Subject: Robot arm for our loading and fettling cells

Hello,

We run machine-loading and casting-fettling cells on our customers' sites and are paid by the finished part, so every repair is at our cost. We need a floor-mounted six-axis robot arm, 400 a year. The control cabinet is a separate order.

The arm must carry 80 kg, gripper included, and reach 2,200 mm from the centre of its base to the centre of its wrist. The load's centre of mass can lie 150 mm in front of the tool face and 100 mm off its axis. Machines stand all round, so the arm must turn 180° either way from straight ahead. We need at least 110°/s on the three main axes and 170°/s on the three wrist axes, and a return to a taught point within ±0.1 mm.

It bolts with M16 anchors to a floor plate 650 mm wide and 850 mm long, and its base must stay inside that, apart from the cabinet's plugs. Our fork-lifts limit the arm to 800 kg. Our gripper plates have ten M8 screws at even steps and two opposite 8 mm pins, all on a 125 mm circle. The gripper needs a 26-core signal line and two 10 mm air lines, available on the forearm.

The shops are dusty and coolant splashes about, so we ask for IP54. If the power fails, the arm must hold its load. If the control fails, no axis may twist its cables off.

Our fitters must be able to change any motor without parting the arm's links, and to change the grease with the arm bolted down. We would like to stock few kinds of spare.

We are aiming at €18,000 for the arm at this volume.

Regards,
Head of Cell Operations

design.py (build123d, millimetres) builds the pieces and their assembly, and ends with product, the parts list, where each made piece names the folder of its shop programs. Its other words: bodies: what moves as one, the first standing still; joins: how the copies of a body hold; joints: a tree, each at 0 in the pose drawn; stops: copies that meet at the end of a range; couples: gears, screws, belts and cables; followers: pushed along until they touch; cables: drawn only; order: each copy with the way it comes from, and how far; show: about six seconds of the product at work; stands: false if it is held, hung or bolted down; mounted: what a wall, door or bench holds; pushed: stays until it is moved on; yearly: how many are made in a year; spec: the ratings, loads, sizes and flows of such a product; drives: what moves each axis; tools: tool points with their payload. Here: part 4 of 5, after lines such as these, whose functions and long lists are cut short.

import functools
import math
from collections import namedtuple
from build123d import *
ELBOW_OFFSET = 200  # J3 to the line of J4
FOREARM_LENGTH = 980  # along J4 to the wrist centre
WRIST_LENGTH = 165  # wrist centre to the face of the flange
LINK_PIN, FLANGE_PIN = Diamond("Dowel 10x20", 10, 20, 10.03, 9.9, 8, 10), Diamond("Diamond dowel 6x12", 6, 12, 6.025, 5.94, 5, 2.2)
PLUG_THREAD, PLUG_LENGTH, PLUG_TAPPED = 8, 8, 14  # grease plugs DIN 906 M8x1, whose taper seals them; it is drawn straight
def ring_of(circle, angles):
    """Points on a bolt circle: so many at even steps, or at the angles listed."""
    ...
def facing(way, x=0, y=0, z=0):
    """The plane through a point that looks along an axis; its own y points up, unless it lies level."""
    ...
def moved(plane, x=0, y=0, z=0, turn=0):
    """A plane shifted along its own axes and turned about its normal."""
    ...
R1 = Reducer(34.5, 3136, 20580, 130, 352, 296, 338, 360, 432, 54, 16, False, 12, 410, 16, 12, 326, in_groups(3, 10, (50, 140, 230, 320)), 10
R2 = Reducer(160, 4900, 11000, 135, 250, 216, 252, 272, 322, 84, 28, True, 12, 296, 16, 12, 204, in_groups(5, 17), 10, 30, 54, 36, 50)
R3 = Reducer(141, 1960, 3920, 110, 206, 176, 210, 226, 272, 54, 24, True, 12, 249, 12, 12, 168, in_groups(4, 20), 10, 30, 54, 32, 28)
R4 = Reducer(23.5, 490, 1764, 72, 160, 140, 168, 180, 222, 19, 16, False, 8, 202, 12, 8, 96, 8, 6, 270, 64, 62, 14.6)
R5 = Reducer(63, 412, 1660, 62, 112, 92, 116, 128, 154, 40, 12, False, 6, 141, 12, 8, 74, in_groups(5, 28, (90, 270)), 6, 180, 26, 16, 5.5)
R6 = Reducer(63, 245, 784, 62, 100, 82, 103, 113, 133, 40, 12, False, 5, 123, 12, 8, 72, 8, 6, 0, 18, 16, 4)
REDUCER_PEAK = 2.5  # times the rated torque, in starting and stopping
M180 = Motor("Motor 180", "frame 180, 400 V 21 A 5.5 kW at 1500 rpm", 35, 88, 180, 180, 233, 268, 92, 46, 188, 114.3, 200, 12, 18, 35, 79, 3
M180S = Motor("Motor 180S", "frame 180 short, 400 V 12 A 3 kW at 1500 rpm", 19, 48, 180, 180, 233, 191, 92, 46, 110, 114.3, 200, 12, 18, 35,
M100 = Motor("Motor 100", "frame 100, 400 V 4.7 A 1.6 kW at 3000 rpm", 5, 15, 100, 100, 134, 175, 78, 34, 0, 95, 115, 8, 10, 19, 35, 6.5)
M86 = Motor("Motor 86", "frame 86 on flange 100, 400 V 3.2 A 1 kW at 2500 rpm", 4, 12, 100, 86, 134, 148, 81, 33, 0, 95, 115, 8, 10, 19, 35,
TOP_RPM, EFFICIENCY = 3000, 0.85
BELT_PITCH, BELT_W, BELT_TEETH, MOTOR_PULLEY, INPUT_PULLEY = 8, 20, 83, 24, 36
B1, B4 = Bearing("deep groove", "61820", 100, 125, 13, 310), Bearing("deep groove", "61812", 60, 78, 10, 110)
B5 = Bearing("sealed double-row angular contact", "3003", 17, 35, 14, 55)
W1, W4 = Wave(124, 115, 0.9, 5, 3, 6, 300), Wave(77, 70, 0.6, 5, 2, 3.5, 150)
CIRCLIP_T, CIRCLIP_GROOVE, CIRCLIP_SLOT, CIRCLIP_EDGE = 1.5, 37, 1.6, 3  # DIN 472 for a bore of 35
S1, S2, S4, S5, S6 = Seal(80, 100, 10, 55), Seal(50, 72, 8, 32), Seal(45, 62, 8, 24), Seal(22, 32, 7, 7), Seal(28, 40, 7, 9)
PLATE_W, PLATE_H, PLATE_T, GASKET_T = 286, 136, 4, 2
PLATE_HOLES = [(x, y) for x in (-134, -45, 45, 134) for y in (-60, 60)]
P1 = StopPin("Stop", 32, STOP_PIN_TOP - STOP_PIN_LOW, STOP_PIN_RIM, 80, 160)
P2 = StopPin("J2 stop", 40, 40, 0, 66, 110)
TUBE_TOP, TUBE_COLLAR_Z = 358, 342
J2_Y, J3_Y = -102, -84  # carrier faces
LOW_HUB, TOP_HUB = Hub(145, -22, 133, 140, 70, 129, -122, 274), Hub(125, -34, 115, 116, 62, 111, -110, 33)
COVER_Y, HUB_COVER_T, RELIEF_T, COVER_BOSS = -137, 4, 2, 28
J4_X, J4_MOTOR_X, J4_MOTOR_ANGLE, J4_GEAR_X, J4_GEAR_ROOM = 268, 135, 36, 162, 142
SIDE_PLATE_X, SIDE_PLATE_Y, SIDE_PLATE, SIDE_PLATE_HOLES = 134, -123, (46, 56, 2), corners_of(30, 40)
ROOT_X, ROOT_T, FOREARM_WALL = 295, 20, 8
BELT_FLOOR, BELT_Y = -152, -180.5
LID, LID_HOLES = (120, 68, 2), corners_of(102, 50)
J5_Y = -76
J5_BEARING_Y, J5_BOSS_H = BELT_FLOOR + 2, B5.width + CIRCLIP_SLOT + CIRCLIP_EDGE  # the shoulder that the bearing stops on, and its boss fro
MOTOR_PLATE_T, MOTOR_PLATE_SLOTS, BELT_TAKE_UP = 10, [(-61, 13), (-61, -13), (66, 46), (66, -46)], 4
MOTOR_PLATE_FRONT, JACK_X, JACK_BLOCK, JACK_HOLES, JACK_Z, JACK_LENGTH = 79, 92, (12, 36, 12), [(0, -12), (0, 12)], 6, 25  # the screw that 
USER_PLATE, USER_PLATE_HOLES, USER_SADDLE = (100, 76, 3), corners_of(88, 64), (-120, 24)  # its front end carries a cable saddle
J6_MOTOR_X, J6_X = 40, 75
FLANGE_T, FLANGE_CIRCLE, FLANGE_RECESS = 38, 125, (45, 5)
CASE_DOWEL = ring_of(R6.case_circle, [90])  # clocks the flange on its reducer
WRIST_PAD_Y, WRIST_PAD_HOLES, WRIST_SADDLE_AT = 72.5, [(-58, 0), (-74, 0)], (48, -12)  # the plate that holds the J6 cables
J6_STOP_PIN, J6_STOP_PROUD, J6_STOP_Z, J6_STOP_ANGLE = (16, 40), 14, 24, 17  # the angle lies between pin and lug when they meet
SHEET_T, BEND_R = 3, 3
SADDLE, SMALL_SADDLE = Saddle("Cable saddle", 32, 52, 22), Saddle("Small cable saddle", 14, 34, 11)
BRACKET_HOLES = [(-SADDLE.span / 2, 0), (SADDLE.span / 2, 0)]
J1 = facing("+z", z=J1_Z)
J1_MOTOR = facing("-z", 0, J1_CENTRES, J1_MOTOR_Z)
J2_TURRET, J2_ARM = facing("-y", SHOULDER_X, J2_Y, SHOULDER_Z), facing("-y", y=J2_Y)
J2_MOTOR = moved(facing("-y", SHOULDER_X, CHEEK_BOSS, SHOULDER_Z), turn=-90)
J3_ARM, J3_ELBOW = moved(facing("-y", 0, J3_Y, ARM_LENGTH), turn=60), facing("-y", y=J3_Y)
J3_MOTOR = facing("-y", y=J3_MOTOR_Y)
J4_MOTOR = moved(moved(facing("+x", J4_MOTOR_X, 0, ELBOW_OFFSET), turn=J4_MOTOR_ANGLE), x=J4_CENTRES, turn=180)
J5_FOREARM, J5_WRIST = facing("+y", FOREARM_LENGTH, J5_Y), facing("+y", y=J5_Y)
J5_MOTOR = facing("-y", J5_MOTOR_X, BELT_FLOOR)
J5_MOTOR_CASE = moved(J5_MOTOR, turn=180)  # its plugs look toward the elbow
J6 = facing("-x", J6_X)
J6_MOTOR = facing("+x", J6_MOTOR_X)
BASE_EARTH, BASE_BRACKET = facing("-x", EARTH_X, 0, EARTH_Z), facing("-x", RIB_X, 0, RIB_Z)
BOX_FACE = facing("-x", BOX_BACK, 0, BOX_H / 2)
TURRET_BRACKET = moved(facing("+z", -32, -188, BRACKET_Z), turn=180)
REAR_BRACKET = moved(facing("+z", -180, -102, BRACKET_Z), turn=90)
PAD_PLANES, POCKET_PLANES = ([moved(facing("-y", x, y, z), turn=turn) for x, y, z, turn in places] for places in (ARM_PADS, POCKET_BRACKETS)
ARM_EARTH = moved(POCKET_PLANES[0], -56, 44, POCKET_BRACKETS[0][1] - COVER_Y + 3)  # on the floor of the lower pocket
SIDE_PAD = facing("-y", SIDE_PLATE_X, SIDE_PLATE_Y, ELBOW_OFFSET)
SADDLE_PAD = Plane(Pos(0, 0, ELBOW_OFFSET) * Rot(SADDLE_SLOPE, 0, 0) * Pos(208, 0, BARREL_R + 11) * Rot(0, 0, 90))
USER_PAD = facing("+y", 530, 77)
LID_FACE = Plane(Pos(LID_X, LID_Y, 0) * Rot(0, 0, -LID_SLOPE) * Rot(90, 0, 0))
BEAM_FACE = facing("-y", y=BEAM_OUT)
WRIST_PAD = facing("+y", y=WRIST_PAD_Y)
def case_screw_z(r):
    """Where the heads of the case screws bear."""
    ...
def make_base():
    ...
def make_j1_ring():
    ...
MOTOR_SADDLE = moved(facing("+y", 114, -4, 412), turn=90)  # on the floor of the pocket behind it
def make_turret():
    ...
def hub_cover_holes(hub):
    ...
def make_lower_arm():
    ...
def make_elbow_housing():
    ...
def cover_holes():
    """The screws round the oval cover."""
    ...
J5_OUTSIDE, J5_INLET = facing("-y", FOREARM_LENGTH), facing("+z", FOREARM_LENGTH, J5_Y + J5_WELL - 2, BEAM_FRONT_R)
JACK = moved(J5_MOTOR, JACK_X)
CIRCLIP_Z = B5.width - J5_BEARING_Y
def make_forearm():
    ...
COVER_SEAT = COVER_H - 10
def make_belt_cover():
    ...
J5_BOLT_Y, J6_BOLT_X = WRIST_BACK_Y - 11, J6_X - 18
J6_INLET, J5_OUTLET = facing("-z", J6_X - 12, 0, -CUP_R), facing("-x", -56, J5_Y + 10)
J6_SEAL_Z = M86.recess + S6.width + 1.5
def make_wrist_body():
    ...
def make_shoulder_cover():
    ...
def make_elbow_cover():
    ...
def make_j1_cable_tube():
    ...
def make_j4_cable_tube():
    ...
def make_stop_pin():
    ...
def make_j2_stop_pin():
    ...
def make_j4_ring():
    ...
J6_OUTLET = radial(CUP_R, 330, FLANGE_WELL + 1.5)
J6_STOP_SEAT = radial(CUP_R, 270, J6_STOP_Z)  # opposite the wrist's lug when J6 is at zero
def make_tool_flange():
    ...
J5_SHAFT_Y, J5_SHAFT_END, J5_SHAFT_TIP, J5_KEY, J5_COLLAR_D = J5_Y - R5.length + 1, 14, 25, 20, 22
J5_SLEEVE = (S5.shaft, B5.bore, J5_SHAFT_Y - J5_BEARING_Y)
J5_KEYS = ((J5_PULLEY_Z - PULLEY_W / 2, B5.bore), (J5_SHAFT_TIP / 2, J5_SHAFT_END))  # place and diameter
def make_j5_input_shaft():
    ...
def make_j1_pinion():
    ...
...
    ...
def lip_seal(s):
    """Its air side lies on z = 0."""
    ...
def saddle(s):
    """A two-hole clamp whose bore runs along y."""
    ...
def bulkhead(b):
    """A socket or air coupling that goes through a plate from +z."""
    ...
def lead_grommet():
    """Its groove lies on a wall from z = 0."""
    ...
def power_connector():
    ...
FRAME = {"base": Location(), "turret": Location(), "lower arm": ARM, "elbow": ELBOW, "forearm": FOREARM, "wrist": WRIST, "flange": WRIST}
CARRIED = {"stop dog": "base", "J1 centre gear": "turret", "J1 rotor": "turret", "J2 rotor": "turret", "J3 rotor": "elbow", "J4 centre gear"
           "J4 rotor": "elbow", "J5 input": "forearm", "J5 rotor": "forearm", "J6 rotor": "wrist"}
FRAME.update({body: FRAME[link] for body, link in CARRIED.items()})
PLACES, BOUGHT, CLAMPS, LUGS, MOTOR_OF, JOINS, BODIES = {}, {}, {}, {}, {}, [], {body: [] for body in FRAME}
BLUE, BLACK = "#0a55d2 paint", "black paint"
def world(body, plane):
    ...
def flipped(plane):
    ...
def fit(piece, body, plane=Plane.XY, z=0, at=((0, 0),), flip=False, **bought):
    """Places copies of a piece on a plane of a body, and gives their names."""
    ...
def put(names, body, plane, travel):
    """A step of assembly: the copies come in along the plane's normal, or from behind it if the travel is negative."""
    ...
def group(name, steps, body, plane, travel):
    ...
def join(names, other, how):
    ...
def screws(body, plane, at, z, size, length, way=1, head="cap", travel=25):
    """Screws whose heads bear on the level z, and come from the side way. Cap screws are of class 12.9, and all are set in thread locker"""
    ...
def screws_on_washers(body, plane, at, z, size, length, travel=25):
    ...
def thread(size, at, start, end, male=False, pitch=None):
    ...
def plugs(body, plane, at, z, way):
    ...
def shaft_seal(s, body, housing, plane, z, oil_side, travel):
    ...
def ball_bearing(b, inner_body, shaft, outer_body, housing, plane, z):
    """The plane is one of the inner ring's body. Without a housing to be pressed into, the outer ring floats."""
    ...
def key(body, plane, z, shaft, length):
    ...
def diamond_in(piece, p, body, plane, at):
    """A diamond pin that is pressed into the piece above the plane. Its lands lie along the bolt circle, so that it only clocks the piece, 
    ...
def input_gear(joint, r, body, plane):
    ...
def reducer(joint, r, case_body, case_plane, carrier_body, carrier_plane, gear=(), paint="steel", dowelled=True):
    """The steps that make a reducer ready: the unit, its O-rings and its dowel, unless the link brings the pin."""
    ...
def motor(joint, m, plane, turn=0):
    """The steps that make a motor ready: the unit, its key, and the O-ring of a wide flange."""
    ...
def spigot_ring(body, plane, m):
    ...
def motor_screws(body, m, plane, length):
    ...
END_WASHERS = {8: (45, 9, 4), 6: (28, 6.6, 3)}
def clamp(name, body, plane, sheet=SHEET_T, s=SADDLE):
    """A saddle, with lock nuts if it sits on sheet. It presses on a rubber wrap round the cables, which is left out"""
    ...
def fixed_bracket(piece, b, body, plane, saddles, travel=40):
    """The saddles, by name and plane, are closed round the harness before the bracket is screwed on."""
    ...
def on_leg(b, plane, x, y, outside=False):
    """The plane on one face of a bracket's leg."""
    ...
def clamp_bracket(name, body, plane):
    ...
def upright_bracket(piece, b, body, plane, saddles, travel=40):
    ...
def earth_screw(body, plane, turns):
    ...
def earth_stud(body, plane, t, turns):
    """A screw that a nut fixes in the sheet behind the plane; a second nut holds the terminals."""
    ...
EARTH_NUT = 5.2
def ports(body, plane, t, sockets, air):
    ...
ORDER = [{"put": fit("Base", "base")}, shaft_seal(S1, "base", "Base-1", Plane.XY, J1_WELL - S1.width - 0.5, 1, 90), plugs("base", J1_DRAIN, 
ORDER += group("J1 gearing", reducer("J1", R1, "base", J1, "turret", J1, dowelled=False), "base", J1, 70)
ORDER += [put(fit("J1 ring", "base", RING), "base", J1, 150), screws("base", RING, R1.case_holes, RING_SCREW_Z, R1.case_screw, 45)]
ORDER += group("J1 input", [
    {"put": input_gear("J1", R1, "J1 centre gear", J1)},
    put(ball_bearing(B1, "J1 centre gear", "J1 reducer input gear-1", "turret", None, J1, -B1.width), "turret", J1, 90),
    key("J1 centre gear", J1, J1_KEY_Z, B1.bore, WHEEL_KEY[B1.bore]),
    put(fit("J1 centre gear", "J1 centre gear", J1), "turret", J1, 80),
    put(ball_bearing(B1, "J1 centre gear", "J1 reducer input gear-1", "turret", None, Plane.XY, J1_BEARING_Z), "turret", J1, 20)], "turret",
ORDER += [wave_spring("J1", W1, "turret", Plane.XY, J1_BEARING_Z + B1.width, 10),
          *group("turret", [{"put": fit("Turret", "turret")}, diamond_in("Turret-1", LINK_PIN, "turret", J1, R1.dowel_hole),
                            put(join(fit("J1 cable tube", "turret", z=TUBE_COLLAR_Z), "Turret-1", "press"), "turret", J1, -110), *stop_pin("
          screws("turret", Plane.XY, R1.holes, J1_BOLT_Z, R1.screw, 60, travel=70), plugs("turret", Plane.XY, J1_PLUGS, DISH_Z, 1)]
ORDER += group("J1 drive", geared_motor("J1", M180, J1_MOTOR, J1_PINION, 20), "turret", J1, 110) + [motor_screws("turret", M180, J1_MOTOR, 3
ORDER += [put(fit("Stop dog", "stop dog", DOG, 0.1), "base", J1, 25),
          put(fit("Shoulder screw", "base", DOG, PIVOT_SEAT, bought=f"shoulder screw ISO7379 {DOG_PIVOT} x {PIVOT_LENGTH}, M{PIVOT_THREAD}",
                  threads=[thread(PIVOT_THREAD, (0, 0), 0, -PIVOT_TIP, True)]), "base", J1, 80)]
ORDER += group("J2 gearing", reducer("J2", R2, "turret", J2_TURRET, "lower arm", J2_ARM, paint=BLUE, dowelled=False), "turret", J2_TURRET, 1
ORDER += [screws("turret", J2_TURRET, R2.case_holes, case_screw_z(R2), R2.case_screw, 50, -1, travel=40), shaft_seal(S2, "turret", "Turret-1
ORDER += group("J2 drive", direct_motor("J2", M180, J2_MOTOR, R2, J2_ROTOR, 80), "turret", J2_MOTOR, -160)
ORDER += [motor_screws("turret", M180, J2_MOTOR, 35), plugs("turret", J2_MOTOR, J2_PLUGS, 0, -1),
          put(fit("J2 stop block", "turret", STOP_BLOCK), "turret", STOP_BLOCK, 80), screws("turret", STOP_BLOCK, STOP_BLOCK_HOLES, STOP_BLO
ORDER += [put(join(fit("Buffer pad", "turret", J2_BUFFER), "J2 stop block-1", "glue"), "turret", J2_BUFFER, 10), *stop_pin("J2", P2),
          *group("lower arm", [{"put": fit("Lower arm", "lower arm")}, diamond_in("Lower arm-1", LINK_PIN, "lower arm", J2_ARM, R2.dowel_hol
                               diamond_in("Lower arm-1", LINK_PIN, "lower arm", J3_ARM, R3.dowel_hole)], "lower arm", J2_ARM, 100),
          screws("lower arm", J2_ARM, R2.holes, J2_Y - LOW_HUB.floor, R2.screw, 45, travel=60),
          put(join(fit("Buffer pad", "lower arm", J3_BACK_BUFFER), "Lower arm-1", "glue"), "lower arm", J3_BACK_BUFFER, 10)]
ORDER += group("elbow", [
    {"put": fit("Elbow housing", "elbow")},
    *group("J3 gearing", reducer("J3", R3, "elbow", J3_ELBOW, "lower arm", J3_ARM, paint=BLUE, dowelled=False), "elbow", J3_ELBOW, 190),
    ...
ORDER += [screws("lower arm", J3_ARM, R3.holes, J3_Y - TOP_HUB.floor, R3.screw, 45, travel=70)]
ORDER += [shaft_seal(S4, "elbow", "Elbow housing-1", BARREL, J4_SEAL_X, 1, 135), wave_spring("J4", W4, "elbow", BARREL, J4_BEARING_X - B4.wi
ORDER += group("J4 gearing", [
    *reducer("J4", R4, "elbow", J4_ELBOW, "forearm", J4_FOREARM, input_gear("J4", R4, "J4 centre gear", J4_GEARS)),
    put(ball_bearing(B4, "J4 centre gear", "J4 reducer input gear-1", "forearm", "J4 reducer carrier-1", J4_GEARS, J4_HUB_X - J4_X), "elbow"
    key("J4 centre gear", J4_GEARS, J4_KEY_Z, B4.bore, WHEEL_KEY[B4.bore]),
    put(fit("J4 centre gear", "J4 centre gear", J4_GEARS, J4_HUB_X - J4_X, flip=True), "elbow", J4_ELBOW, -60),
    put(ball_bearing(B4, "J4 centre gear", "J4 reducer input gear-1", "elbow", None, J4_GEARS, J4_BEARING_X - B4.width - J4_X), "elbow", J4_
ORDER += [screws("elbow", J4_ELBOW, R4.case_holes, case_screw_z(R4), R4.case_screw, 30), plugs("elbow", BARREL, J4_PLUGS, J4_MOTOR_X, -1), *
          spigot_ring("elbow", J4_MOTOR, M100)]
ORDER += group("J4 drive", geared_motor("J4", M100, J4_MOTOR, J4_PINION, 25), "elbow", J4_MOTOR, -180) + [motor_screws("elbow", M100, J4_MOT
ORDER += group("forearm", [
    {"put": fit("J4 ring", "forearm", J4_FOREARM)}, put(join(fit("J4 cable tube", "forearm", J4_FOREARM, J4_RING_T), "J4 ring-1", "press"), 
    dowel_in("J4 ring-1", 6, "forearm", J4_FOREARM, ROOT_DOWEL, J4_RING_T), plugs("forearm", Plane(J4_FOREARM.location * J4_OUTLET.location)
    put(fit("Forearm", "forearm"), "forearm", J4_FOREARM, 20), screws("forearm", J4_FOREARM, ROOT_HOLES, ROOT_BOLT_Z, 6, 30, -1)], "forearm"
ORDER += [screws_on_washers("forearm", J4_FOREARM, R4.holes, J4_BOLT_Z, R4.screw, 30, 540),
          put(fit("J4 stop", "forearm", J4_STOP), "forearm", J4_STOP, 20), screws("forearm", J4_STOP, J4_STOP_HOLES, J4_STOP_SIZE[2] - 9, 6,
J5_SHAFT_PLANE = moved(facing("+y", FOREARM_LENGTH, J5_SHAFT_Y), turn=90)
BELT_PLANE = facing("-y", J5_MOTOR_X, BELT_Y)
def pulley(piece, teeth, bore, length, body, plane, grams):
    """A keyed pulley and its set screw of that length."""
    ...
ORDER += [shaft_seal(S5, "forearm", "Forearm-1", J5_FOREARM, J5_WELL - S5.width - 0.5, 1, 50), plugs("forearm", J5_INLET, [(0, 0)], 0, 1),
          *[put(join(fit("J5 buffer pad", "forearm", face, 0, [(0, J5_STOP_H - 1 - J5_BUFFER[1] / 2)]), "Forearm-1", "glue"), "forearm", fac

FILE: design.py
ORDER += group("J5 input", [
    {"put": fit("J5 input shaft", "J5 input", J5_SHAFT_PLANE)},
    put(ball_bearing(B5, "J5 input", "J5 input shaft-1", "forearm", "Forearm-1", J5_OUTSIDE, -J5_BEARING_Y), "forearm", J5_FOREARM, 60),
    put(join(fit("Seal sleeve", "J5 input", J5_SHAFT_PLANE, -J5_SLEEVE[2], bought="hardened and ground inner ring IR {1} x {0} x {2}".format(*J5_SLEEVE), material="bearing steel",
                 finish="steel", grams=15), "J5 input shaft-1", "press"), "forearm", J5_FOREARM, 45),
    key("J5 input", J5_SHAFT_PLANE, *J5_KEYS[0], J5_KEY)], "forearm", J5_OUTSIDE, 80)
ORDER += [{"put": fit("Bore circlip", "forearm", J5_OUTSIDE, CIRCLIP_Z + 0.05, bought=f"bore circlip DIN 472 {B5.outside} x {CIRCLIP_T}, groove {CIRCLIP_GROOVE} x {CIRCLIP_SLOT}",
                      material="spring steel", finish="blackened spring steel", grams=3.3, flexible=True), "in_place": "opened"},  # pliers draw it shut to go in
          *pulley("Input pulley", INPUT_PULLEY, B5.bore, 16, "J5 input", flipped(moved(J5_SHAFT_PLANE, z=BELT_Y - J5_SHAFT_Y)), 700), key("J5 input", J5_SHAFT_PLANE, *J5_KEYS[1], J5_KEY)]
ORDER += group("J5 gearing", reducer("J5", R5, "forearm", J5_FOREARM, "wrist", J5_WRIST, input_gear("J5", R5, "J5 input", moved(J5_FOREARM, turn=90))), "forearm", J5_FOREARM, 50)
ORDER += [screws("forearm", J5_FOREARM, R5.case_holes, case_screw_z(R5), R5.case_screw, 25), screws("J5 input", J5_FOREARM, [(0, 0)], -R5.head_t - 1, 4, 30),
          put(fit("Wrist body", "wrist"), "wrist", J5_WRIST, 50), screws_on_washers("wrist", J5_WRIST, R5.holes, J5_BOLT_Y - J5_Y, R5.screw, 20), plugs("wrist", J5_OUTLET, [(0, 0)], 0, 1)]
ORDER += group("J5 drive", [  # motor and plate lie in liquid sealant, which shuts the belt case
    *motor("J5", M100, J5_MOTOR_CASE, 180), put(fit("J5 motor plate", "forearm", J5_MOTOR), "forearm", J5_MOTOR, 45), motor_screws("forearm", M100, J5_MOTOR, 20),
    *pulley("Motor pulley", MOTOR_PULLEY, M100.shaft, 12, "J5 rotor", BELT_PLANE, 420)], "forearm", J5_MOTOR, 250)
JACK_AXIS = Plane(JACK.location * facing("+x", z=JACK_Z).location)
ORDER += group("belt jack", [
    {"put": fit("Jack block", "forearm", JACK)}, put(fit("Thin nut M5", "forearm", JACK_AXIS, JACK_BLOCK[0] / 2, bought="ISO4035 M5"), "forearm", JACK_AXIS, 10),
    put(fit("Jack screw", "forearm", JACK_AXIS, MOTOR_PLATE_FRONT - JACK_X + JACK_LENGTH, bought=f"ISO4017 M5x{JACK_LENGTH}"), "forearm", JACK_AXIS, 30)], "forearm", JACK, 40)
ORDER += [screws("forearm", JACK, JACK_HOLES, JACK_BLOCK[2], 5, 20), screws_on_washers("forearm", J5_MOTOR, MOTOR_PLATE_SLOTS, MOTOR_PLATE_T, 6, 25),
          {"put": fit("Timing belt", "forearm", BELT_PLANE, bought=f"timing belt round-tooth {BELT_PITCH} mm, {BELT_W} wide, endless, {BELT_TEETH * BELT_PITCH} long, {BELT_TEETH} teeth",
                      material="rubber", finish="black rubber", grams=75, flexible=True), "in_place": "wound"}]  # it is laid on with the motor slid forward

# J6
FLANGE_BACK = facing("+x", WRIST_LENGTH - FLANGE_T)
J6_STOP = Plane(FLANGE_BACK.location * J6_STOP_SEAT.location)
ORDER += group("J6 output", [{"put": fit("Tool flange", "flange", FLANGE_BACK)}, diamond_in("Tool flange-1", FLANGE_PIN, "flange", FLANGE_BACK, CASE_DOWEL),
                             plugs("flange", Plane(FLANGE_BACK.location * J6_OUTLET.location), [(0, 0)], 0, 1),
                             put(join(fit("J6 stop pin", "flange", J6_STOP, J6_STOP_PROUD - J6_STOP_PIN[1], bought="hardened dowel pin ISO8734 {} x {}".format(*J6_STOP_PIN),
                                          material="steel", finish="steel", grams=63), "Tool flange-1", "press"), "flange", J6_STOP, 45),
                             *group("J6 gearing", reducer("J6", R6, "flange", J6, "wrist", J6), "wrist", J6, 20),
                             screws("flange", J6, R6.case_holes, case_screw_z(R6), R6.case_screw, 20)], "wrist", J6, -100)
ORDER += [screws_on_washers("wrist", J6, R6.holes, J6_X - J6_BOLT_X, R6.screw, 30), plugs("wrist", J6_INLET, [(0, 0)], 0, 1),
          shaft_seal(S6, "wrist", "Wrist body-1", J6_MOTOR, J6_SEAL_Z - S6.width, 1, -30), spigot_ring("wrist", J6_MOTOR, M86)]
J6_ROTOR = moved(J6, turn=180)
ORDER += group("J6 drive", [*motor("J6", M86, J6_MOTOR), put(input_gear("J6", R6, "J6 rotor", J6_ROTOR), "wrist", J6_MOTOR, 40),
                            screws("J6 rotor", J6_ROTOR, [(0, 0)], inside_of(R6).chamber + 1, 6, 35, -1, travel=50)], "wrist", J6_MOTOR, -150) + [motor_screws("wrist", M86, J6_MOTOR, 25)]

# Covers
for piece, plane, hub, face in (("Shoulder cover", J2_ARM, LOW_HUB, J2_Y), ("Elbow cover", J3_ARM, TOP_HUB, J3_Y)):
    ORDER += [plugs("lower arm", plane, [(0, 0)], face - hub.floor, 1), put(fit(piece, "lower arm", plane, face - COVER_Y), "lower arm", plane, 70),
              screws("lower arm", plane, hub_cover_holes(hub), face - COVER_Y + HUB_COVER_T, 4, 10, head="painted")]
LID_SEAT = LID_FACE.offset(-LID[2])
ORDER += [put(fit("Belt cover gasket", "forearm", BEAM_FACE, (SQUEEZED - GASKET_T) / 2), "forearm", BEAM_FACE, 20), put(fit("Belt cover", "forearm", BEAM_FACE, SQUEEZED), "forearm", BEAM_FACE, 20),
          screws("forearm", BEAM_FACE, cover_holes(), SQUEEZED + COVER_SEAT, 5, 20),
          put(fit("Access lid", "forearm", LID_SEAT), "forearm", LID_SEAT, 10), screws("forearm", LID_SEAT, LID_HOLES, LID[2], 4, 10, head="dark"),
          put(fit("Elbow plate", "elbow", SIDE_PAD), "elbow", SIDE_PAD, 10), screws("elbow", SIDE_PAD, SIDE_PLATE_HOLES, SIDE_PLATE[2], 4, 8, head="dark")]

# Brackets and clamps for the harness
ORDER += fixed_bracket("Base bracket", BASE_STRIP, "base", BASE_BRACKET, {name: on_leg(BASE_STRIP, BASE_BRACKET, *at) for name, at in zip(("base", "base motors"), BASE_SADDLES)}, 210)
ORDER += [put(join(fit("Cable grommet", "turret", z=TUBE_TOP - GROMMET.t - 1), "J1 cable tube-1", "press"), "turret", J1, 15), *clamp("motors", "turret", MOTOR_SADDLE, 0)]
ORDER += upright_bracket("Turret bracket", TURRET_STRIP, "turret", TURRET_BRACKET, dict(zip(("turret 2", "turret 1"), TURRET_SADDLES)))
ORDER += upright_bracket("Rear bracket", REAR_STRIP, "turret", REAR_BRACKET, {"rear": REAR_SADDLE})
ORDER += clamp_bracket("lower pocket", "lower arm", POCKET_PLANES[0]) + clamp_bracket("upper pocket", "lower arm", POCKET_PLANES[1])
ORDER += group("user bracket", [{"put": fit("Elbow bracket", "elbow", SADDLE_PAD)},
                                *clamp("user", "elbow", moved(SADDLE_PAD, *ELBOW_SADDLE_AT, SHEET_T, ELBOW_SADDLE_TURN))], "elbow", SADDLE_PAD, 60)
ORDER += [screws("elbow", SADDLE_PAD, BRACKET_HOLES, SHEET_T, 6, 12, travel=10)]
ORDER += group("user ports", [{"put": fit("User plate", "forearm", USER_PAD)}, *ports("forearm", USER_PAD, USER_PLATE[2], USER_SOCKET_AT, USER_AIR_AT),
                              *clamp("forearm", "forearm", flipped(moved(USER_PAD, *USER_SADDLE, turn=90)), USER_PLATE[2])], "forearm", USER_PAD, 45)
ORDER += [screws("forearm", USER_PAD, USER_PLATE_HOLES, USER_PLATE[2], 4, 10, head="dark")]
ORDER += group("wrist clamp", [{"put": fit("Wrist cable plate", "wrist", WRIST_PAD)},
                               *clamp("wrist", "wrist", moved(WRIST_PAD, *WRIST_SADDLE_AT, SHEET_T, -90), s=SMALL_SADDLE)], "wrist", WRIST_PAD, 30)
ORDER += [screws("wrist", WRIST_PAD, WRIST_PAD_HOLES, SHEET_T, 5, 12, head="bright")]

# The connector plate, its earth stud, and the lid that carries the encoder batteries
PLATE = BOX_FACE.offset(SQUEEZED)
ORDER += earth_screw("base", BASE_EARTH, {"base": 180, "to arm": 0}) + earth_screw("lower arm", ARM_EARTH, {"arm": -90})
ORDER += [put(fit("Connector gasket", "base", BOX_FACE, (SQUEEZED - GASKET_T) / 2), "base", BOX_FACE, 10)]
ORDER += group("connectors", [
    {"put": fit("Connector plate", "base", PLATE)}, *earth_stud("base", flipped(moved(PLATE, *EARTH_AT[0])), PLATE_T, {"supply": 180, "to base": -135}),
    *ports("base", PLATE, PLATE_T, SOCKETS_AT, AIR_AT),
    put(fit("Power connector", "base", PLATE, PLATE_T, [POWER_AT], bought="heavy-duty bulkhead connector 16B with its gasket, keyed, 500 V, 6 x 70 A, 3 x 40 A, 9 x 16 A, 12 x 10 A and earth",
            material="aluminium", finish="grey paint", grams=260), "base", PLATE, 35),
    screws("base", PLATE, shifted(POWER_HOLES, POWER_AT), PLATE_T + 4, 4, 8)], "base", PLATE, 45)
CASE_FACE = flipped(moved(PLATE, *BOARD_AT, PLATE_T + SQUEEZED + CASE_WALL))
BATTERY_FACE, LEAD_SEAT = flipped(CASE_FACE.offset(-SQUEEZED)), moved(CASE_FACE, *BOARD_PLUG, CASE_H - CASE_WALL)
BOARD_PLANE = flipped(BATTERY_FACE.offset(-STANDOFF))
GASKETS = [put(fit("Battery lid gasket", "base", CASE_FACE, z + (SQUEEZED - GASKET_T) / 2), "base", PLATE, 10) for z in (CASE_WALL, -SQUEEZED)]
ORDER += [screws("base", PLATE, PLATE_HOLES, PLATE_T, 5, 14), GASKETS[0], *group("battery case", [
    {"put": fit("Battery case", "base", CASE_FACE)},
    put(join(fit("Lead grommet", "base", LEAD_SEAT, bought=f"rubber grommet {LEAD_D} x {LEAD_HOLE} x {CASE_WALL}", material="rubber NBR", finish="black rubber", grams=0.5), "Battery case-1", "snap"),
        "base", LEAD_SEAT, 10)], "base", PLATE, 45), GASKETS[1]]
ORDER += group("batteries", [
    {"put": fit("Battery lid", "base", BATTERY_FACE)},
    put(fit("Board standoff", "base", BATTERY_FACE, -STANDOFF, BOARD_HOLES, bought=f"hexagon standoff M3 x {STANDOFF}, brass", material="brass", finish="brass", grams=1.3,
            threads=[thread(3, (0, 0), 0, STANDOFF)]), "base", PLATE, -10),
    screws("base", BATTERY_FACE, BOARD_HOLES, BATTERY_LID[2], 3, 5), put(fit("Battery board", "base", BOARD_PLANE), "base", BOARD_PLANE, 10),
    screws("base", BOARD_PLANE, BOARD_HOLES, BOARD[2], 3, 5)], "base", PLATE, 45)
ORDER += [screws("base", BATTERY_FACE, BATTERY_LID_HOLES, BATTERY_LID[2], 4, 12)]


# ---------------------------------------------------------------- harness
# A way is a list of (body, point, heading), each in the frame of its body.
X, Y, Z = Vector(1, 0, 0), Vector(0, 1, 0), Vector(0, 0, 1)


def way(body, *stations):
    return [(body, Vector(point), Vector(heading).normalized()) for point, heading in stations]


def in_clamp(name, sense=1):
    body, plane = CLAMPS[name]
    return way(body, (plane.origin, plane.y_dir * sense))


def in_pose(stations):
    return [(body, (FRAME[body] * Pos(point)).position, Plane(FRAME[body]).from_local_coords(heading) - FRAME[body].position) for body, point, heading in stations]


def in_bundle(stations, u, v):
    """The way of a cable that keeps the place (u, v) in the bundle's section."""
    across, last, out = Y, X, []
    for body, point, heading in in_pose(stations):
        if last.cross(heading).length > 1e-6:
            across = across.rotate(Axis((0, 0, 0), last.cross(heading)), last.get_angle(heading))
        out.append((body, point + across * u + heading.cross(across) * v, heading))
        last = heading
    return out


def through_j1(clamp_name, y):
    """The bundles twist from the saddles in the box to those on the turret; the grommet only guides them."""
    return in_clamp(clamp_name) + way("base", ((-64, 1.3 * y, 70), X), ((0, y, 136), Z)) + way("turret", ((0, y, TUBE_TOP - 4), Z))


TO_TURRET = through_j1("base motors", BUNDLES[1][0]) + way("turret", ((58, 15, 412), X)) + in_clamp("motors")
TO_ARM = [*through_j1("base", BUNDLES[0][0]), *way("turret", ((-64, -8, 420), -X), ((-159, 0, 416), -X), ((-220, -60, 415), -Y)), *in_clamp("rear"),
          *way("turret", ((-220, -162, 415), -Y), ((-154, -228, 415), X)), *in_clamp("turret 1"), *in_clamp("turret 2"), *way("turret", ((170, -232, 412), X)),
          *way("lower arm", ((4, -205, -30), (-0.1, 0.1, 1))), *in_clamp("lower pocket", -1)]
TO_ELBOW = [*TO_ARM,
            *way("lower arm", ((-46, -175, 173), (-0.2, 0.03, 1)), ((-53, -170, 216), (-0.17, 0.06, 1)), ((-62, -172, 267), (-0.13, -0.1, 1)), ((-74, -190, 450), Z), ((-62, -184, 633), (0.13, 0.05, 1)),
                 ((-46, -176, 754), (0.24, 0, 1))), *in_clamp("upper pocket"),
            # The loop for J3, 850 long, leaves along its axis, bows out in front of the hub, where the lower arm never comes, and enters the elbow's saddle from the side
            *way("lower arm", ((-6, -222, 900), (0.15, -1, 0.5))),
            *way("elbow", ((62, -342, 62), (0.7, -0.6, 0.45)), ((186, -390, 158), (0.75, 0.15, 0.65)), ((254, -304, 246), (0.05, 0.9, 0.45)), ((213, -175, 287), (-0.5, 0.85, 0.25))),
            *in_clamp("user"), *way("elbow", ((76, -50, 348), (-1, -0.05, -0.1)), ((-40, -66, 296), (-1, 0.05, -0.4)), ((-178, -50, 190), (-0.9, 0.6, -0.5)), ((-238, 56, 166), Y), ((-184, 110, 170), X), ((-130, 58, 174), -Y))]
TO_TAIL = TO_ELBOW + in_clamp("tail", -1)
TO_FOREARM = TO_TAIL + way("elbow", ((J4_MOTOR_X - 12, 0, ELBOW_OFFSET), X)) + way("forearm", ((ROOT_X + 8, 0, 0), X), ((420, -8, 0), X))


def at_motor(joint, plane, m, k):
    return way(CARRIED[f"{joint} rotor"], (plane.from_local_coords(motor_plugs(m)[k]), -plane.x_dir))


def behind(body, plane, at, depth, sense):
    """The end of a cable on the back of a connector."""
    return way(body, (plane.from_local_coords((*at, depth)), plane.z_dir * sense))


def in_forearm_clamp(u, z):
    (body, point, _), = in_clamp("forearm")
    return way(body, ((584, 32 + u, 18 + z), (1, 0.4, 0.15)), (point + Vector(0, u, z), X))


def past_j5(z):
    """A free loop that comes in along J5 and ends in the wrist's saddle, which spares the motor's plugs."""
    (_, point, _), = in_clamp("wrist")
    loop = way("forearm", ((780, 104, z), (1, 0.4, 0)), ((930, 166, z), X), ((FOREARM_LENGTH, 124, z), -Y))
    return in_forearm_clamp(5, z * 1.5) + loop + way("wrist", (point + Z * z, -X))


# Name: diameter, place in the bundle, the way that it shares, and its own way from there
POWER_LINES = {
    "J1": (14, (0, 7.2), TO_TURRET, way("turret", ((176, 74, 420), Y), ((182, 124, 424), (0.1, 1, 0.35)), ((197, 175, 504), Z)) + at_motor("J1", J1_MOTOR, M180, 0)),
    "J2": (14, (0, -7.2), TO_TURRET, way("turret", ((190, 84, 392), Y), ((188, 200, 372), Y), ((246, 258, 370), X)) + at_motor("J2", J2_MOTOR, M180, 0)),
    "J3": (11, (0.5, 1.2), TO_TAIL, way("elbow", ((52, 8, 182), (1, 0.3, 0)), ((92, 64, 170), Y), ((98, 112, 164), (0.2, 1, -0.2)), ((184, 168, 43), -Z)) + at_motor("J3", J3_MOTOR, M180S, 0)),
    "J4": (8, (5, 9.5), TO_ELBOW, way("elbow", ((-86, 10, 188), (1, 0, 0.4))) + at_motor("J4", J4_MOTOR, M100, 1)),
    "J5": (8, (-6.5, 8.5), TO_FOREARM, in_forearm_clamp(-6, 6) + at_motor("J5", J5_MOTOR_CASE, M100, 0)),
    "J6": (7, (-7.5, -8.5), TO_FOREARM, past_j5(-2.8) + at_motor("J6", J6_MOTOR, M86, 0))}
ENCODER_LINES = {
    "J1": (5, (9, 0), TO_TURRET, way("turret", ((152, 70, 430), Y), ((150, 122, 490), Z), ((134, 130, 590), (-0.3, 0.35, 1))) + at_motor("J1", J1_MOTOR, M180, 1)),
    "J2": (5, (-9, 0), TO_TURRET, way("turret", ((204, 84, 390), Y), ((202, 220, 398), Y), ((270, 361, 460), (1, 0.1, 0.5))) + at_motor("J2", J2_MOTOR, M180, 1)),
    "J3": (5, (6.5, -3.5), TO_TAIL, way("elbow", ((40, 12, 176), (1, 0.4, 0)), ((76, 64, 166), Y), ((84, 210, 120), (0.1, 1, -0.7)), ((92, 272, 30), -Z)) + at_motor("J3", J3_MOTOR, M180S, 1)),
    "J4": (5, (-1, 12.5), TO_ELBOW, at_motor("J4", J4_MOTOR, M100, 0)),
    "J5": (5, (12, -3.5), TO_FOREARM, in_forearm_clamp(-6, -6) + at_motor("J5", J5_MOTOR_CASE, M100, 1)),
    "J6": (5, (9, -8.5), TO_FOREARM, past_j5(3.8) + at_motor("J6", J6_MOTOR, M86, 1))}

USER_END = USER_PLATE[2] - SOCKET.back
USER_LINE = (8, (10.5, 3), TO_FOREARM, behind("forearm", USER_PAD, USER_SOCKET_AT[0], USER_END, 1))
AIR_LINES = [(10, place, TO_FOREARM, behind("forearm", USER_PAD, at, USER_END, 1)) for place, at in zip([(1.5, -9.5), (-10, 0)], USER_AIR_AT)]


def cable(d, stations, finish="black rubber"):
    return {"d": d, "finish": finish, "through": [[body, list(point), list(heading)] for body, point, heading in stations]}


def from_plate(line, at, depth, finish="black rubber"):
    d, place, shared, own = line
    return cable(d, behind("base", PLATE, at, depth, -1) + in_bundle(shared, *place) + in_pose(own), finish)


def at_lug(name, sense):
    body, plane = LUGS[name]
    return in_pose(way(body, (plane.from_local_coords((LUG_END, 0, LUG_BARREL / 2)), plane.x_dir * sense)))


SOCKET_END, EARTH = PLATE_T - SOCKET.back, "#9acd32 plastic"
CABLES = [*[from_plate(line, at, PLATE_T - POWER_BACK) for line, at in zip(POWER_LINES.values(), shifted([(x, y) for y in (28, 14, -14) for x in (-8, 8)], POWER_AT))],
          *[from_plate(line, at, SOCKET_END) for line, at in zip(ENCODER_LINES.values(), shifted(ring_of(16, 6), SOCKETS_AT[0]))],
          from_plate(USER_LINE, SOCKETS_AT[1], SOCKET_END), *[from_plate(line, at, SOCKET_END, "black plastic") for line, at in zip(AIR_LINES, AIR_AT)],
          cable(LEAD_D, behind("base", BOARD_PLANE, BOARD_PLUG, BOARD[2], 1) + behind("base", LEAD_SEAT, (0, 0), CASE_WALL + 2, 1) + way("base", ((-280, 4, 98), Y))
                + behind("base", PLATE, SOCKETS_AT[0], SOCKET_END, 1), "red plastic"),
          cable(3, behind("base", PLATE, POWER_AT, PLATE_T - POWER_BACK, -1) + way("base", ((-380, 72, 73), -Y)) + at_lug("supply", -1), EARTH),
          cable(3, at_lug("to base", 1) + way("base", ((-384, 30, 108), X)) + at_lug("base", -1), EARTH),
          cable(3, at_lug("to arm", 1) + way("base", ((-332, -32, 100), (1, 0, -0.4))) + in_bundle(TO_ARM, -3.3, -3.9)
                + in_pose(way("lower arm", ((-14, -172, 178), X))) + at_lug("arm", -1), EARTH)]


def copies(name, piece):
    return [at * piece for at in PLACES[name]]


if __name__ == "__main__":
    assembly = Compound(children=[
        PLACES["Base"][0] * make_base(),  # Base-1
        PLACES["J1 centre gear"][0] * make_j1_centre_gear(),  # J1 centre gear-1
        PLACES["J1 ring"][0] * make_j1_ring(),  # J1 ring-1
        PLACES["Turret"][0] * make_turret(),  # Turret-1
        PLACES["J1 cable tube"][0] * make_j1_cable_tube(),  # J1 cable tube-1
        PLACES["J1 pinion"][0] * make_j1_pinion(),  # J1 pinion-1
        PLACES["Stop pin"][0] * make_stop_pin(),  # Stop pin-1
        PLACES["J2 stop pin"][0] * make_j2_stop_pin(),  # J2 stop pin-1
        PLACES["Stop dog"][0] * make_stop_dog(),  # Stop dog-1
        PLACES["J2 stop block"][0] * make_j2_stop_block(),  # J2 stop block-1
        *copies("Buffer pad", make_buffer_pad()),  # Buffer pad
        PLACES["Lower arm"][0] * make_lower_arm(),  # Lower arm-1
        PLACES["Elbow housing"][0] * make_elbow_housing(),  # Elbow housing-1
        PLACES["J4 centre gear"][0] * make_j4_centre_gear(),  # J4 centre gear-1
        *copies("Clamp bracket", make_clamp_bracket()),  # Clamp bracket
        PLACES["Elbow bracket"][0] * make_elbow_bracket(),  # Elbow bracket-1
        PLACES["J4 pinion"][0] * make_j4_pinion(),  # J4 pinion-1
        PLACES["J4 ring"][0] * make_j4_ring(),  # J4 ring-1
        PLACES["J4 cable tube"][0] * make_j4_cable_tube(),  # J4 cable tube-1
        PLACES["Forearm"][0] * make_forearm(),  # Forearm-1
        PLACES["J4 stop"][0] * make_j4_stop(),  # J4 stop-1
        PLACES["J5 input shaft"][0] * make_j5_input_shaft(),  # J5 input shaft-1
        *copies("J5 buffer pad", make_j5_buffer_pad()),  # J5 buffer pad
        PLACES["Wrist body"][0] * make_wrist_body(),  # Wrist body-1
        PLACES["J5 motor plate"][0] * make_j5_motor_plate(),  # J5 motor plate-1
        PLACES["Tool flange"][0] * make_tool_flange(),  # Tool flange-1
        PLACES["Shoulder cover"][0] * make_shoulder_cover(),  # Shoulder cover-1
        PLACES["Elbow cover"][0] * make_elbow_cover(),  # Elbow cover-1
        PLACES["Belt cover gasket"][0] * make_belt_cover_gasket(),  # Belt cover gasket-1
        PLACES["Belt cover"][0] * make_belt_cover(),  # Belt cover-1
        PLACES["Access lid"][0] * make_access_lid(),  # Access lid-1
        PLACES["Elbow plate"][0] * make_elbow_plate(),  # Elbow plate-1
        PLACES["Rear bracket"][0] * make_rear_bracket(),  # Rear bracket-1
        PLACES["Base bracket"][0] * make_base_bracket(),  # Base bracket-1
        PLACES["Wrist cable plate"][0] * make_wrist_cable_plate(),  # Wrist cable plate-1
        PLACES["Jack block"][0] * make_jack_block(),  # Jack block-1
        PLACES["Cable grommet"][0] * make_cable_grommet(),  # Cable grommet-1
        PLACES["Turret bracket"][0] * make_turret_bracket(),  # Turret bracket-1
        PLACES["User plate"][0] * make_user_plate(),  # User plate-1
        PLACES["Connector gasket"][0] * make_connector_gasket(),  # Connector gasket-1
        PLACES["Connector plate"][0] * make_connector_plate(),  # Connector plate-1
        *copies("Battery lid gasket", make_battery_lid_gasket()),  # Battery lid gasket
        PLACES["Battery case"][0] * make_battery_case(),  # Battery case-1
        PLACES["Battery lid"][0] * make_battery_lid(),  # Battery lid-1
        PLACES["Battery board"][0] * make_battery_board(),  # Battery board-1
        PLACES["Shaft seal 80"][0] * lip_seal(S1),  # Shaft seal 80-1
        *copies("Grease plug", set_screw(PLUG_THREAD, PLUG_LENGTH)),  # Grease plug
        PLACES["J1 reducer input gear"][0] * reducer_input(R1),  # J1 reducer input gear-1
        PLACES["J1 reducer case"][0] * reducer_case(R1),  # J1 reducer case-1
        PLACES["J1 reducer carrier"][0] * reducer_carrier(R1),  # J1 reducer carrier-1
        *copies("J1 reducer main bearing", reducer_bearing(R1)),  # J1 reducer main bearing
        *copies("J1 reducer cycloid disc", reducer_disc(R1)),  # J1 reducer cycloid disc
        *copies("J1 reducer crankshaft", reducer_crank(R1)),  # J1 reducer crankshaft
        *copies("Bearing 61820 inner ring", bearing_ring(B1, inner=True)),  # Bearing 61820 inner ring
        *copies("Bearing 61820 outer ring", bearing_ring(B1, inner=False)),  # Bearing 61820 outer ring
        *copies("Motor 180", motor_case(M180)),  # Motor 180
        *copies("Motor 180 rotor", motor_rotor(M180)),  # Motor 180 rotor
        *copies("Motor 180 stator", motor_stator(M180)),  # Motor 180 stator
        *copies("Motor 180 brake", motor_brake(M180)),  # Motor 180 brake
        *copies("Motor 180 encoder", motor_encoder(M180)),  # Motor 180 encoder
        PLACES["Shoulder screw"][0] * shoulder_screw(),  # Shoulder screw-1
        PLACES["J2 reducer case"][0] * reducer_case(R2),  # J2 reducer case-1
        PLACES["J2 reducer carrier"][0] * reducer_carrier(R2),  # J2 reducer carrier-1
        *copies("J2 reducer main bearing", reducer_bearing(R2)),  # J2 reducer main bearing
        *copies("J2 reducer cycloid disc", reducer_disc(R2)),  # J2 reducer cycloid disc
        *copies("J2 reducer crankshaft", reducer_crank(R2)),  # J2 reducer crankshaft
        *copies("Shaft seal 50", lip_seal(S2)),  # Shaft seal 50
        PLACES["J2 reducer input gear"][0] * reducer_input(R2),  # J2 reducer input gear-1
        PLACES["J3 reducer case"][0] * reducer_case(R3),  # J3 reducer case-1
        PLACES["J3 reducer carrier"][0] * reducer_carrier(R3),  # J3 reducer carrier-1
        *copies("J3 reducer main bearing", reducer_bearing(R3)),  # J3 reducer main bearing
        *copies("J3 reducer cycloid disc", reducer_disc(R3)),  # J3 reducer cycloid disc
        *copies("J3 reducer crankshaft", reducer_crank(R3)),  # J3 reducer crankshaft
        PLACES["Motor 180S"][0] * motor_case(M180S),  # Motor 180S-1
        PLACES["Motor 180S rotor"][0] * motor_rotor(M180S),  # Motor 180S rotor-1
        PLACES["Motor 180S stator"][0] * motor_stator(M180S),  # Motor 180S stator-1
        PLACES["Motor 180S brake"][0] * motor_brake(M180S),  # Motor 180S brake-1
        PLACES["Motor 180S encoder"][0] * motor_encoder(M180S),  # Motor 180S encoder-1
        PLACES["J3 reducer input gear"][0] * reducer_input(R3),  # J3 reducer input gear-1
        PLACES["Shaft seal 45"][0] * lip_seal(S4),  # Shaft seal 45-1
        PLACES["J4 reducer input gear"][0] * reducer_input(R4),  # J4 reducer input gear-1
        PLACES["J4 reducer case"][0] * reducer_case(R4),  # J4 reducer case-1
        PLACES["J4 reducer carrier"][0] * reducer_carrier(R4),  # J4 reducer carrier-1
        *copies("J4 reducer main bearing", reducer_bearing(R4)),  # J4 reducer main bearing
        *copies("J4 reducer cycloid disc", reducer_disc(R4)),  # J4 reducer cycloid disc
        *copies("J4 reducer crankshaft", reducer_crank(R4)),  # J4 reducer crankshaft
        *copies("Bearing 61812 inner ring", bearing_ring(B4, inner=True)),  # Bearing 61812 inner ring
        *copies("Bearing 61812 outer ring", bearing_ring(B4, inner=False)),  # Bearing 61812 outer ring
        *copies("Cable saddle", saddle(SADDLE)),  # Cable saddle
        PLACES["Small cable saddle"][0] * saddle(SMALL_SADDLE),  # Small cable saddle-1
        *copies("Motor 100", motor_case(M100)),  # Motor 100
        *copies("Motor 100 rotor", motor_rotor(M100)),  # Motor 100 rotor
        *copies("Motor 100 stator", motor_stator(M100)),  # Motor 100 stator
        *copies("Motor 100 brake", motor_brake(M100)),  # Motor 100 brake
        *copies("Motor 100 encoder", motor_encoder(M100)),  # Motor 100 encoder
        PLACES["Bearing 3003 inner ring"][0] * bearing_ring(B5, inner=True),  # Bearing 3003 inner ring-1
        PLACES["Bearing 3003 outer ring"][0] * bearing_ring(B5, inner=False),  # Bearing 3003 outer ring-1
        PLACES["Bore circlip"][0] * circlip(),  # Bore circlip-1
        PLACES["Shaft seal 22"][0] * lip_seal(S5),  # Shaft seal 22-1
        PLACES["Shaft seal 28"][0] * lip_seal(S6),  # Shaft seal 28-1
        PLACES["Seal sleeve"][0] * plain_ring(*J5_SLEEVE),  # Seal sleeve-1
        PLACES["Stop sleeve"][0] * plain_ring(*P1.sleeve),  # Stop sleeve-1
        PLACES["J2 stop sleeve"][0] * plain_ring(*P2.sleeve),  # J2 stop sleeve-1
        PLACES["J1 wave washer"][0] * wave_washer(W1),  # J1 wave washer-1
        PLACES["J4 wave washer"][0] * wave_washer(W4),  # J4 wave washer-1
        PLACES["Jack screw"][0] * jack_screw(),  # Jack screw-1
        PLACES["Thin nut M5"][0] * nut(5, 8, 2.5),  # Thin nut M5-1
        PLACES["Input pulley"][0] * timing_pulley(INPUT_PULLEY, B5.bore, 90),  # Input pulley-1
        PLACES["J5 reducer input gear"][0] * reducer_input(R5),  # J5 reducer input gear-1
        PLACES["J5 reducer case"][0] * reducer_case(R5),  # J5 reducer case-1
        PLACES["J5 reducer carrier"][0] * reducer_carrier(R5),  # J5 reducer carrier-1
        *copies("J5 reducer main bearing", reducer_bearing(R5)),  # J5 reducer main bearing
        *copies("J5 reducer cycloid disc", reducer_disc(R5)),  # J5 reducer cycloid disc
        *copies("J5 reducer crankshaft", reducer_crank(R5)),  # J5 reducer crankshaft
        PLACES["Motor pulley"][0] * timing_pulley(MOTOR_PULLEY, M100.shaft, 0),  # Motor pulley-1
        PLACES["Timing belt"][0] * timing_belt(),  # Timing belt-1
        PLACES["J6 reducer case"][0] * reducer_case(R6),  # J6 reducer case-1
        PLACES["J6 reducer carrier"][0] * reducer_carrier(R6),  # J6 reducer carrier-1
        *copies("J6 reducer main bearing", reducer_bearing(R6)),  # J6 reducer main bearing
        *copies("J6 reducer cycloid disc", reducer_disc(R6)),  # J6 reducer cycloid disc
        *copies("J6 reducer crankshaft", reducer_crank(R6)),  # J6 reducer crankshaft
        PLACES["Motor 86"][0] * motor_case(M86),  # Motor 86-1
        PLACES["Motor 86 rotor"][0] * motor_rotor(M86),  # Motor 86 rotor-1
        PLACES["Motor 86 stator"][0] * motor_stator(M86),  # Motor 86 stator-1
        PLACES["Motor 86 brake"][0] * motor_brake(M86),  # Motor 86 brake-1
        PLACES["Motor 86 encoder"][0] * motor_encoder(M86),  # Motor 86 encoder-1
        PLACES["Motor 86 shield"][0] * motor_shield(M86),  # Motor 86 shield-1
        PLACES["J6 reducer input gear"][0] * reducer_input(R6),  # J6 reducer input gear-1

        *copies("Signal socket", bulkhead(SOCKET)),  # Signal socket
        *copies("Air coupling", bulkhead(AIR_PORT)),  # Air coupling
        *copies("Earth lug", ring_terminal()),  # Earth lug
        PLACES["Power connector"][0] * power_connector(),  # Power connector-1
        PLACES["Lead grommet"][0] * lead_grommet(),  # Lead grommet-1
        *copies("Board standoff", nut(3, 5.5, STANDOFF)),  # Board standoff
        *copies("Bright button screw M5x12", button_screw(5, 12)),  # Bright button screw M5x12
        *copies("Dark button screw M4x8", button_screw(4, 8)),  # Dark button screw M4x8
        *copies("Dark button screw M4x10", button_screw(4, 10)),  # Dark button screw M4x10
        *copies("Dowel 6x12", dowel(6, 12)),  # Dowel 6x12
        *copies("Dowel 10x20", diamond_pin(LINK_PIN)),  # Dowel 10x20
        PLACES["Diamond dowel 6x12"][0] * diamond_pin(FLANGE_PIN),  # Diamond dowel 6x12-1
        PLACES["J6 stop pin"][0] * dowel(*J6_STOP_PIN),  # J6 stop pin-1
        PLACES["End washer M6"][0] * plain_ring(*END_WASHERS[6]),  # End washer M6-1
        PLACES["End washer M8"][0] * plain_ring(*END_WASHERS[8]),  # End washer M8-1
        PLACES["Key 14x20"][0] * parallel_key(14, 20),  # Key 14x20-1
        PLACES["Key 17x20"][0] * parallel_key(17, 20),  # Key 17x20-1
        *copies("Key 19x25", parallel_key(19, 25)),  # Key 19x25
        *copies("Key 35x63", parallel_key(35, 63)),  # Key 35x63
        PLACES["Key 60x25"][0] * parallel_key(60, 25),  # Key 60x25-1
        PLACES["Key 100x40"][0] * parallel_key(100, 40),  # Key 100x40-1
        *copies("Lock nut M5", nut(5, 8, 4.7, 1.5)),  # Lock nut M5
        *copies("Nut M6", nut(6, 10, EARTH_NUT)),  # Nut M6
        PLACES["O ring 51.5x2.5"][0] * o_ring(51.5),  # O ring 51.5x2.5-1
        PLACES["O ring 53.5x2.5"][0] * o_ring(53.5),  # O ring 53.5x2.5-1
        PLACES["O ring 75.5x2.5"][0] * o_ring(75.5),  # O ring 75.5x2.5-1
        *copies("O ring 90x2.5", o_ring(90)),  # O ring 90x2.5
        *copies("O ring 117.8x2.5", o_ring(117.8)),  # O ring 117.8x2.5
        PLACES["O ring 143.5x2.5"][0] * o_ring(143.5),  # O ring 143.5x2.5-1
        PLACES["O ring 179.5x2.5"][0] * o_ring(179.5),  # O ring 179.5x2.5-1
        PLACES["O ring 301.5x2.5"][0] * o_ring(301.5),  # O ring 301.5x2.5-1
        PLACES["O ring 349x2.5"][0] * o_ring(case_ring(R1)),  # O ring 349x2.5-1
        PLACES["O ring 263x2.5"][0] * o_ring(case_ring(R2)),  # O ring 263x2.5-1
        PLACES["O ring 218x2.5"][0] * o_ring(case_ring(R3)),  # O ring 218x2.5-1
        PLACES["O ring 173x2.5"][0] * o_ring(case_ring(R4)),  # O ring 173x2.5-1
        PLACES["O ring 122x2.5"][0] * o_ring(case_ring(R5)),  # O ring 122x2.5-1
        PLACES["O ring 107x2.5"][0] * o_ring(case_ring(R6)),  # O ring 107x2.5-1
        *copies("Painted button screw M4x10", button_screw(4, 10)),  # Painted button screw M4x10
        *copies("Panel nut M16", nut(AIR_PORT.thread, AIR_PORT.nut, 5)),  # Panel nut M16
        *copies("Panel nut M24", nut(SOCKET.thread, SOCKET.nut, 5)),  # Panel nut M24
        *copies("Screw M3x5", cap_screw(3, 5)),  # Screw M3x5
        *copies("Screw M4x8", cap_screw(4, 8)),  # Screw M4x8
        *copies("Screw M4x12", cap_screw(4, 12)),  # Screw M4x12
        PLACES["Screw M4x30"][0] * cap_screw(4, 30),  # Screw M4x30-1
        *copies("Screw M5x14", cap_screw(5, 14)),  # Screw M5x14
        *copies("Screw M5x20", cap_screw(5, 20)),  # Screw M5x20
        *copies("Screw M6x12", cap_screw(6, 12)),  # Screw M6x12
        PLACES["Screw M6x20"][0] * cap_screw(6, 20),  # Screw M6x20-1
        *copies("Screw M6x25", cap_screw(6, 25)),  # Screw M6x25
        *copies("Screw M6x30", cap_screw(6, 30)),  # Screw M6x30
        PLACES["Screw M6x35"][0] * cap_screw(6, 35),  # Screw M6x35-1
        *copies("Screw M6x70", cap_screw(6, 70)),  # Screw M6x70
        *copies("Screw M8x20", cap_screw(8, 20)),  # Screw M8x20
        *copies("Screw M8x25", cap_screw(8, 25)),  # Screw M8x25
        *copies("Screw M8x30", cap_screw(8, 30)),  # Screw M8x30
        PLACES["Screw M8x55"][0] * cap_screw(8, 55),  # Screw M8x55-1
        PLACES["Screw M8x80"][0] * cap_screw(8, 80),  # Screw M8x80-1
        PLACES["Screw M10x110"][0] * cap_screw(10, 110),  # Screw M10x110-1
        PLACES["Screw M10x160"][0] * cap_screw(10, 160),  # Screw M10x160-1
        *copies("Screw M12x35", cap_screw(12, 35)),  # Screw M12x35
        *copies("Screw M12x45", cap_screw(12, 45)),  # Screw M12x45
        *copies("Screw M12x50", cap_screw(12, 50)),  # Screw M12x50
        *copies("Screw M12x60", cap_screw(12, 60)),  # Screw M12x60
        *copies("Screw M12x65", cap_screw(12, 65)),  # Screw M12x65
        *copies("Serrated washer M6", plain_ring(*SERRATED)),  # Serrated washer M6
        PLACES["Set screw M6x12"][0] * set_screw(SET_SCREW, 12),  # Set screw M6x12-1
        PLACES["Set screw M6x16"][0] * set_screw(SET_SCREW, 16),  # Set screw M6x16-1
        *copies("Washer screw M6x25", washer_screw(6, 25)),  # Washer screw M6x25
        *copies("Washer screw M8x20", washer_screw(8, 20)),  # Washer screw M8x20
        *copies("Washer screw M8x30", washer_screw(8, 30)),  # Washer screw M8x30
    ])

IRON, CAST_ALUMINIUM, STEEL, GEAR_STEEL = "ductile iron", "aluminium A356", "mild steel S235", "case-hardening steel 16MnCr5"
MADE = {
    **dict.fromkeys(["Base", "J1 ring", "Turret", "Lower arm", "Elbow housing"], (IRON, BLUE)),
    **dict.fromkeys(["Forearm", "Wrist body", "Belt cover", "Shoulder cover", "Elbow cover"], (CAST_ALUMINIUM, BLUE)),
    **dict.fromkeys(["J1 pinion", "J1 centre gear", "J4 pinion", "J4 centre gear", "J5 input shaft"], (GEAR_STEEL, "steel")),
    **dict.fromkeys(["J1 cable tube", "J4 cable tube"], ("steel C45", "steel")),
    **dict.fromkeys(["J2 stop block", "J4 stop", "Connector plate", "Battery lid", "Elbow plate"], (STEEL, BLUE)), **dict.fromkeys(["Stop pin", "J2 stop pin", "Stop dog"], ("alloy steel 42CrMo4", BLUE)),
    **dict.fromkeys(["Turret bracket", "Rear bracket", "Base bracket", "Clamp bracket", "Elbow bracket", "User plate", "Wrist cable plate"], (STEEL, BLACK)),
    **dict.fromkeys(["Connector gasket", "Belt cover gasket", "Battery lid gasket", "Cable grommet"], ("rubber NBR", "black rubber")),
    **dict.fromkeys(["Buffer pad", "J5 buffer pad"], ("rubber NBR", "#0a55d2 rubber")),
    "J4 ring": ("aluminium 6061-T6", BLUE), "Access lid": ("aluminium 5052-H32", BLUE), **dict.fromkeys(["J5 motor plate", "Jack block"], (STEEL, "zinc steel")),
    "Tool flange": ("steel C45", "#dcdce0 nickel"), "Battery board": ("FR4", "green plastic"), "Battery case": ("ABS V0", "black plastic")}


def hinge(name, on, moves, plane, travel=None):
    place = world(on, plane)
    return {"name": name, "type": "hinge", "on": on, "moves": moves, "at": list(place.origin), "axis": list(place.z_dir), **({"range": travel} if travel else {})}


def drive(joint, m, r, speed, stage=1):
    """Rated by the motor or by the reducer, whichever gives less."""
    gain = r.ratio * stage * EFFICIENCY
    return {"joint": joint, "by": MOTOR_OF[joint], "rated": round(min(m.torque * gain, r.torque)), "peak": round(min(m.peak * gain, REDUCER_PEAK * r.torque)), "speed": speed, "brake": True}
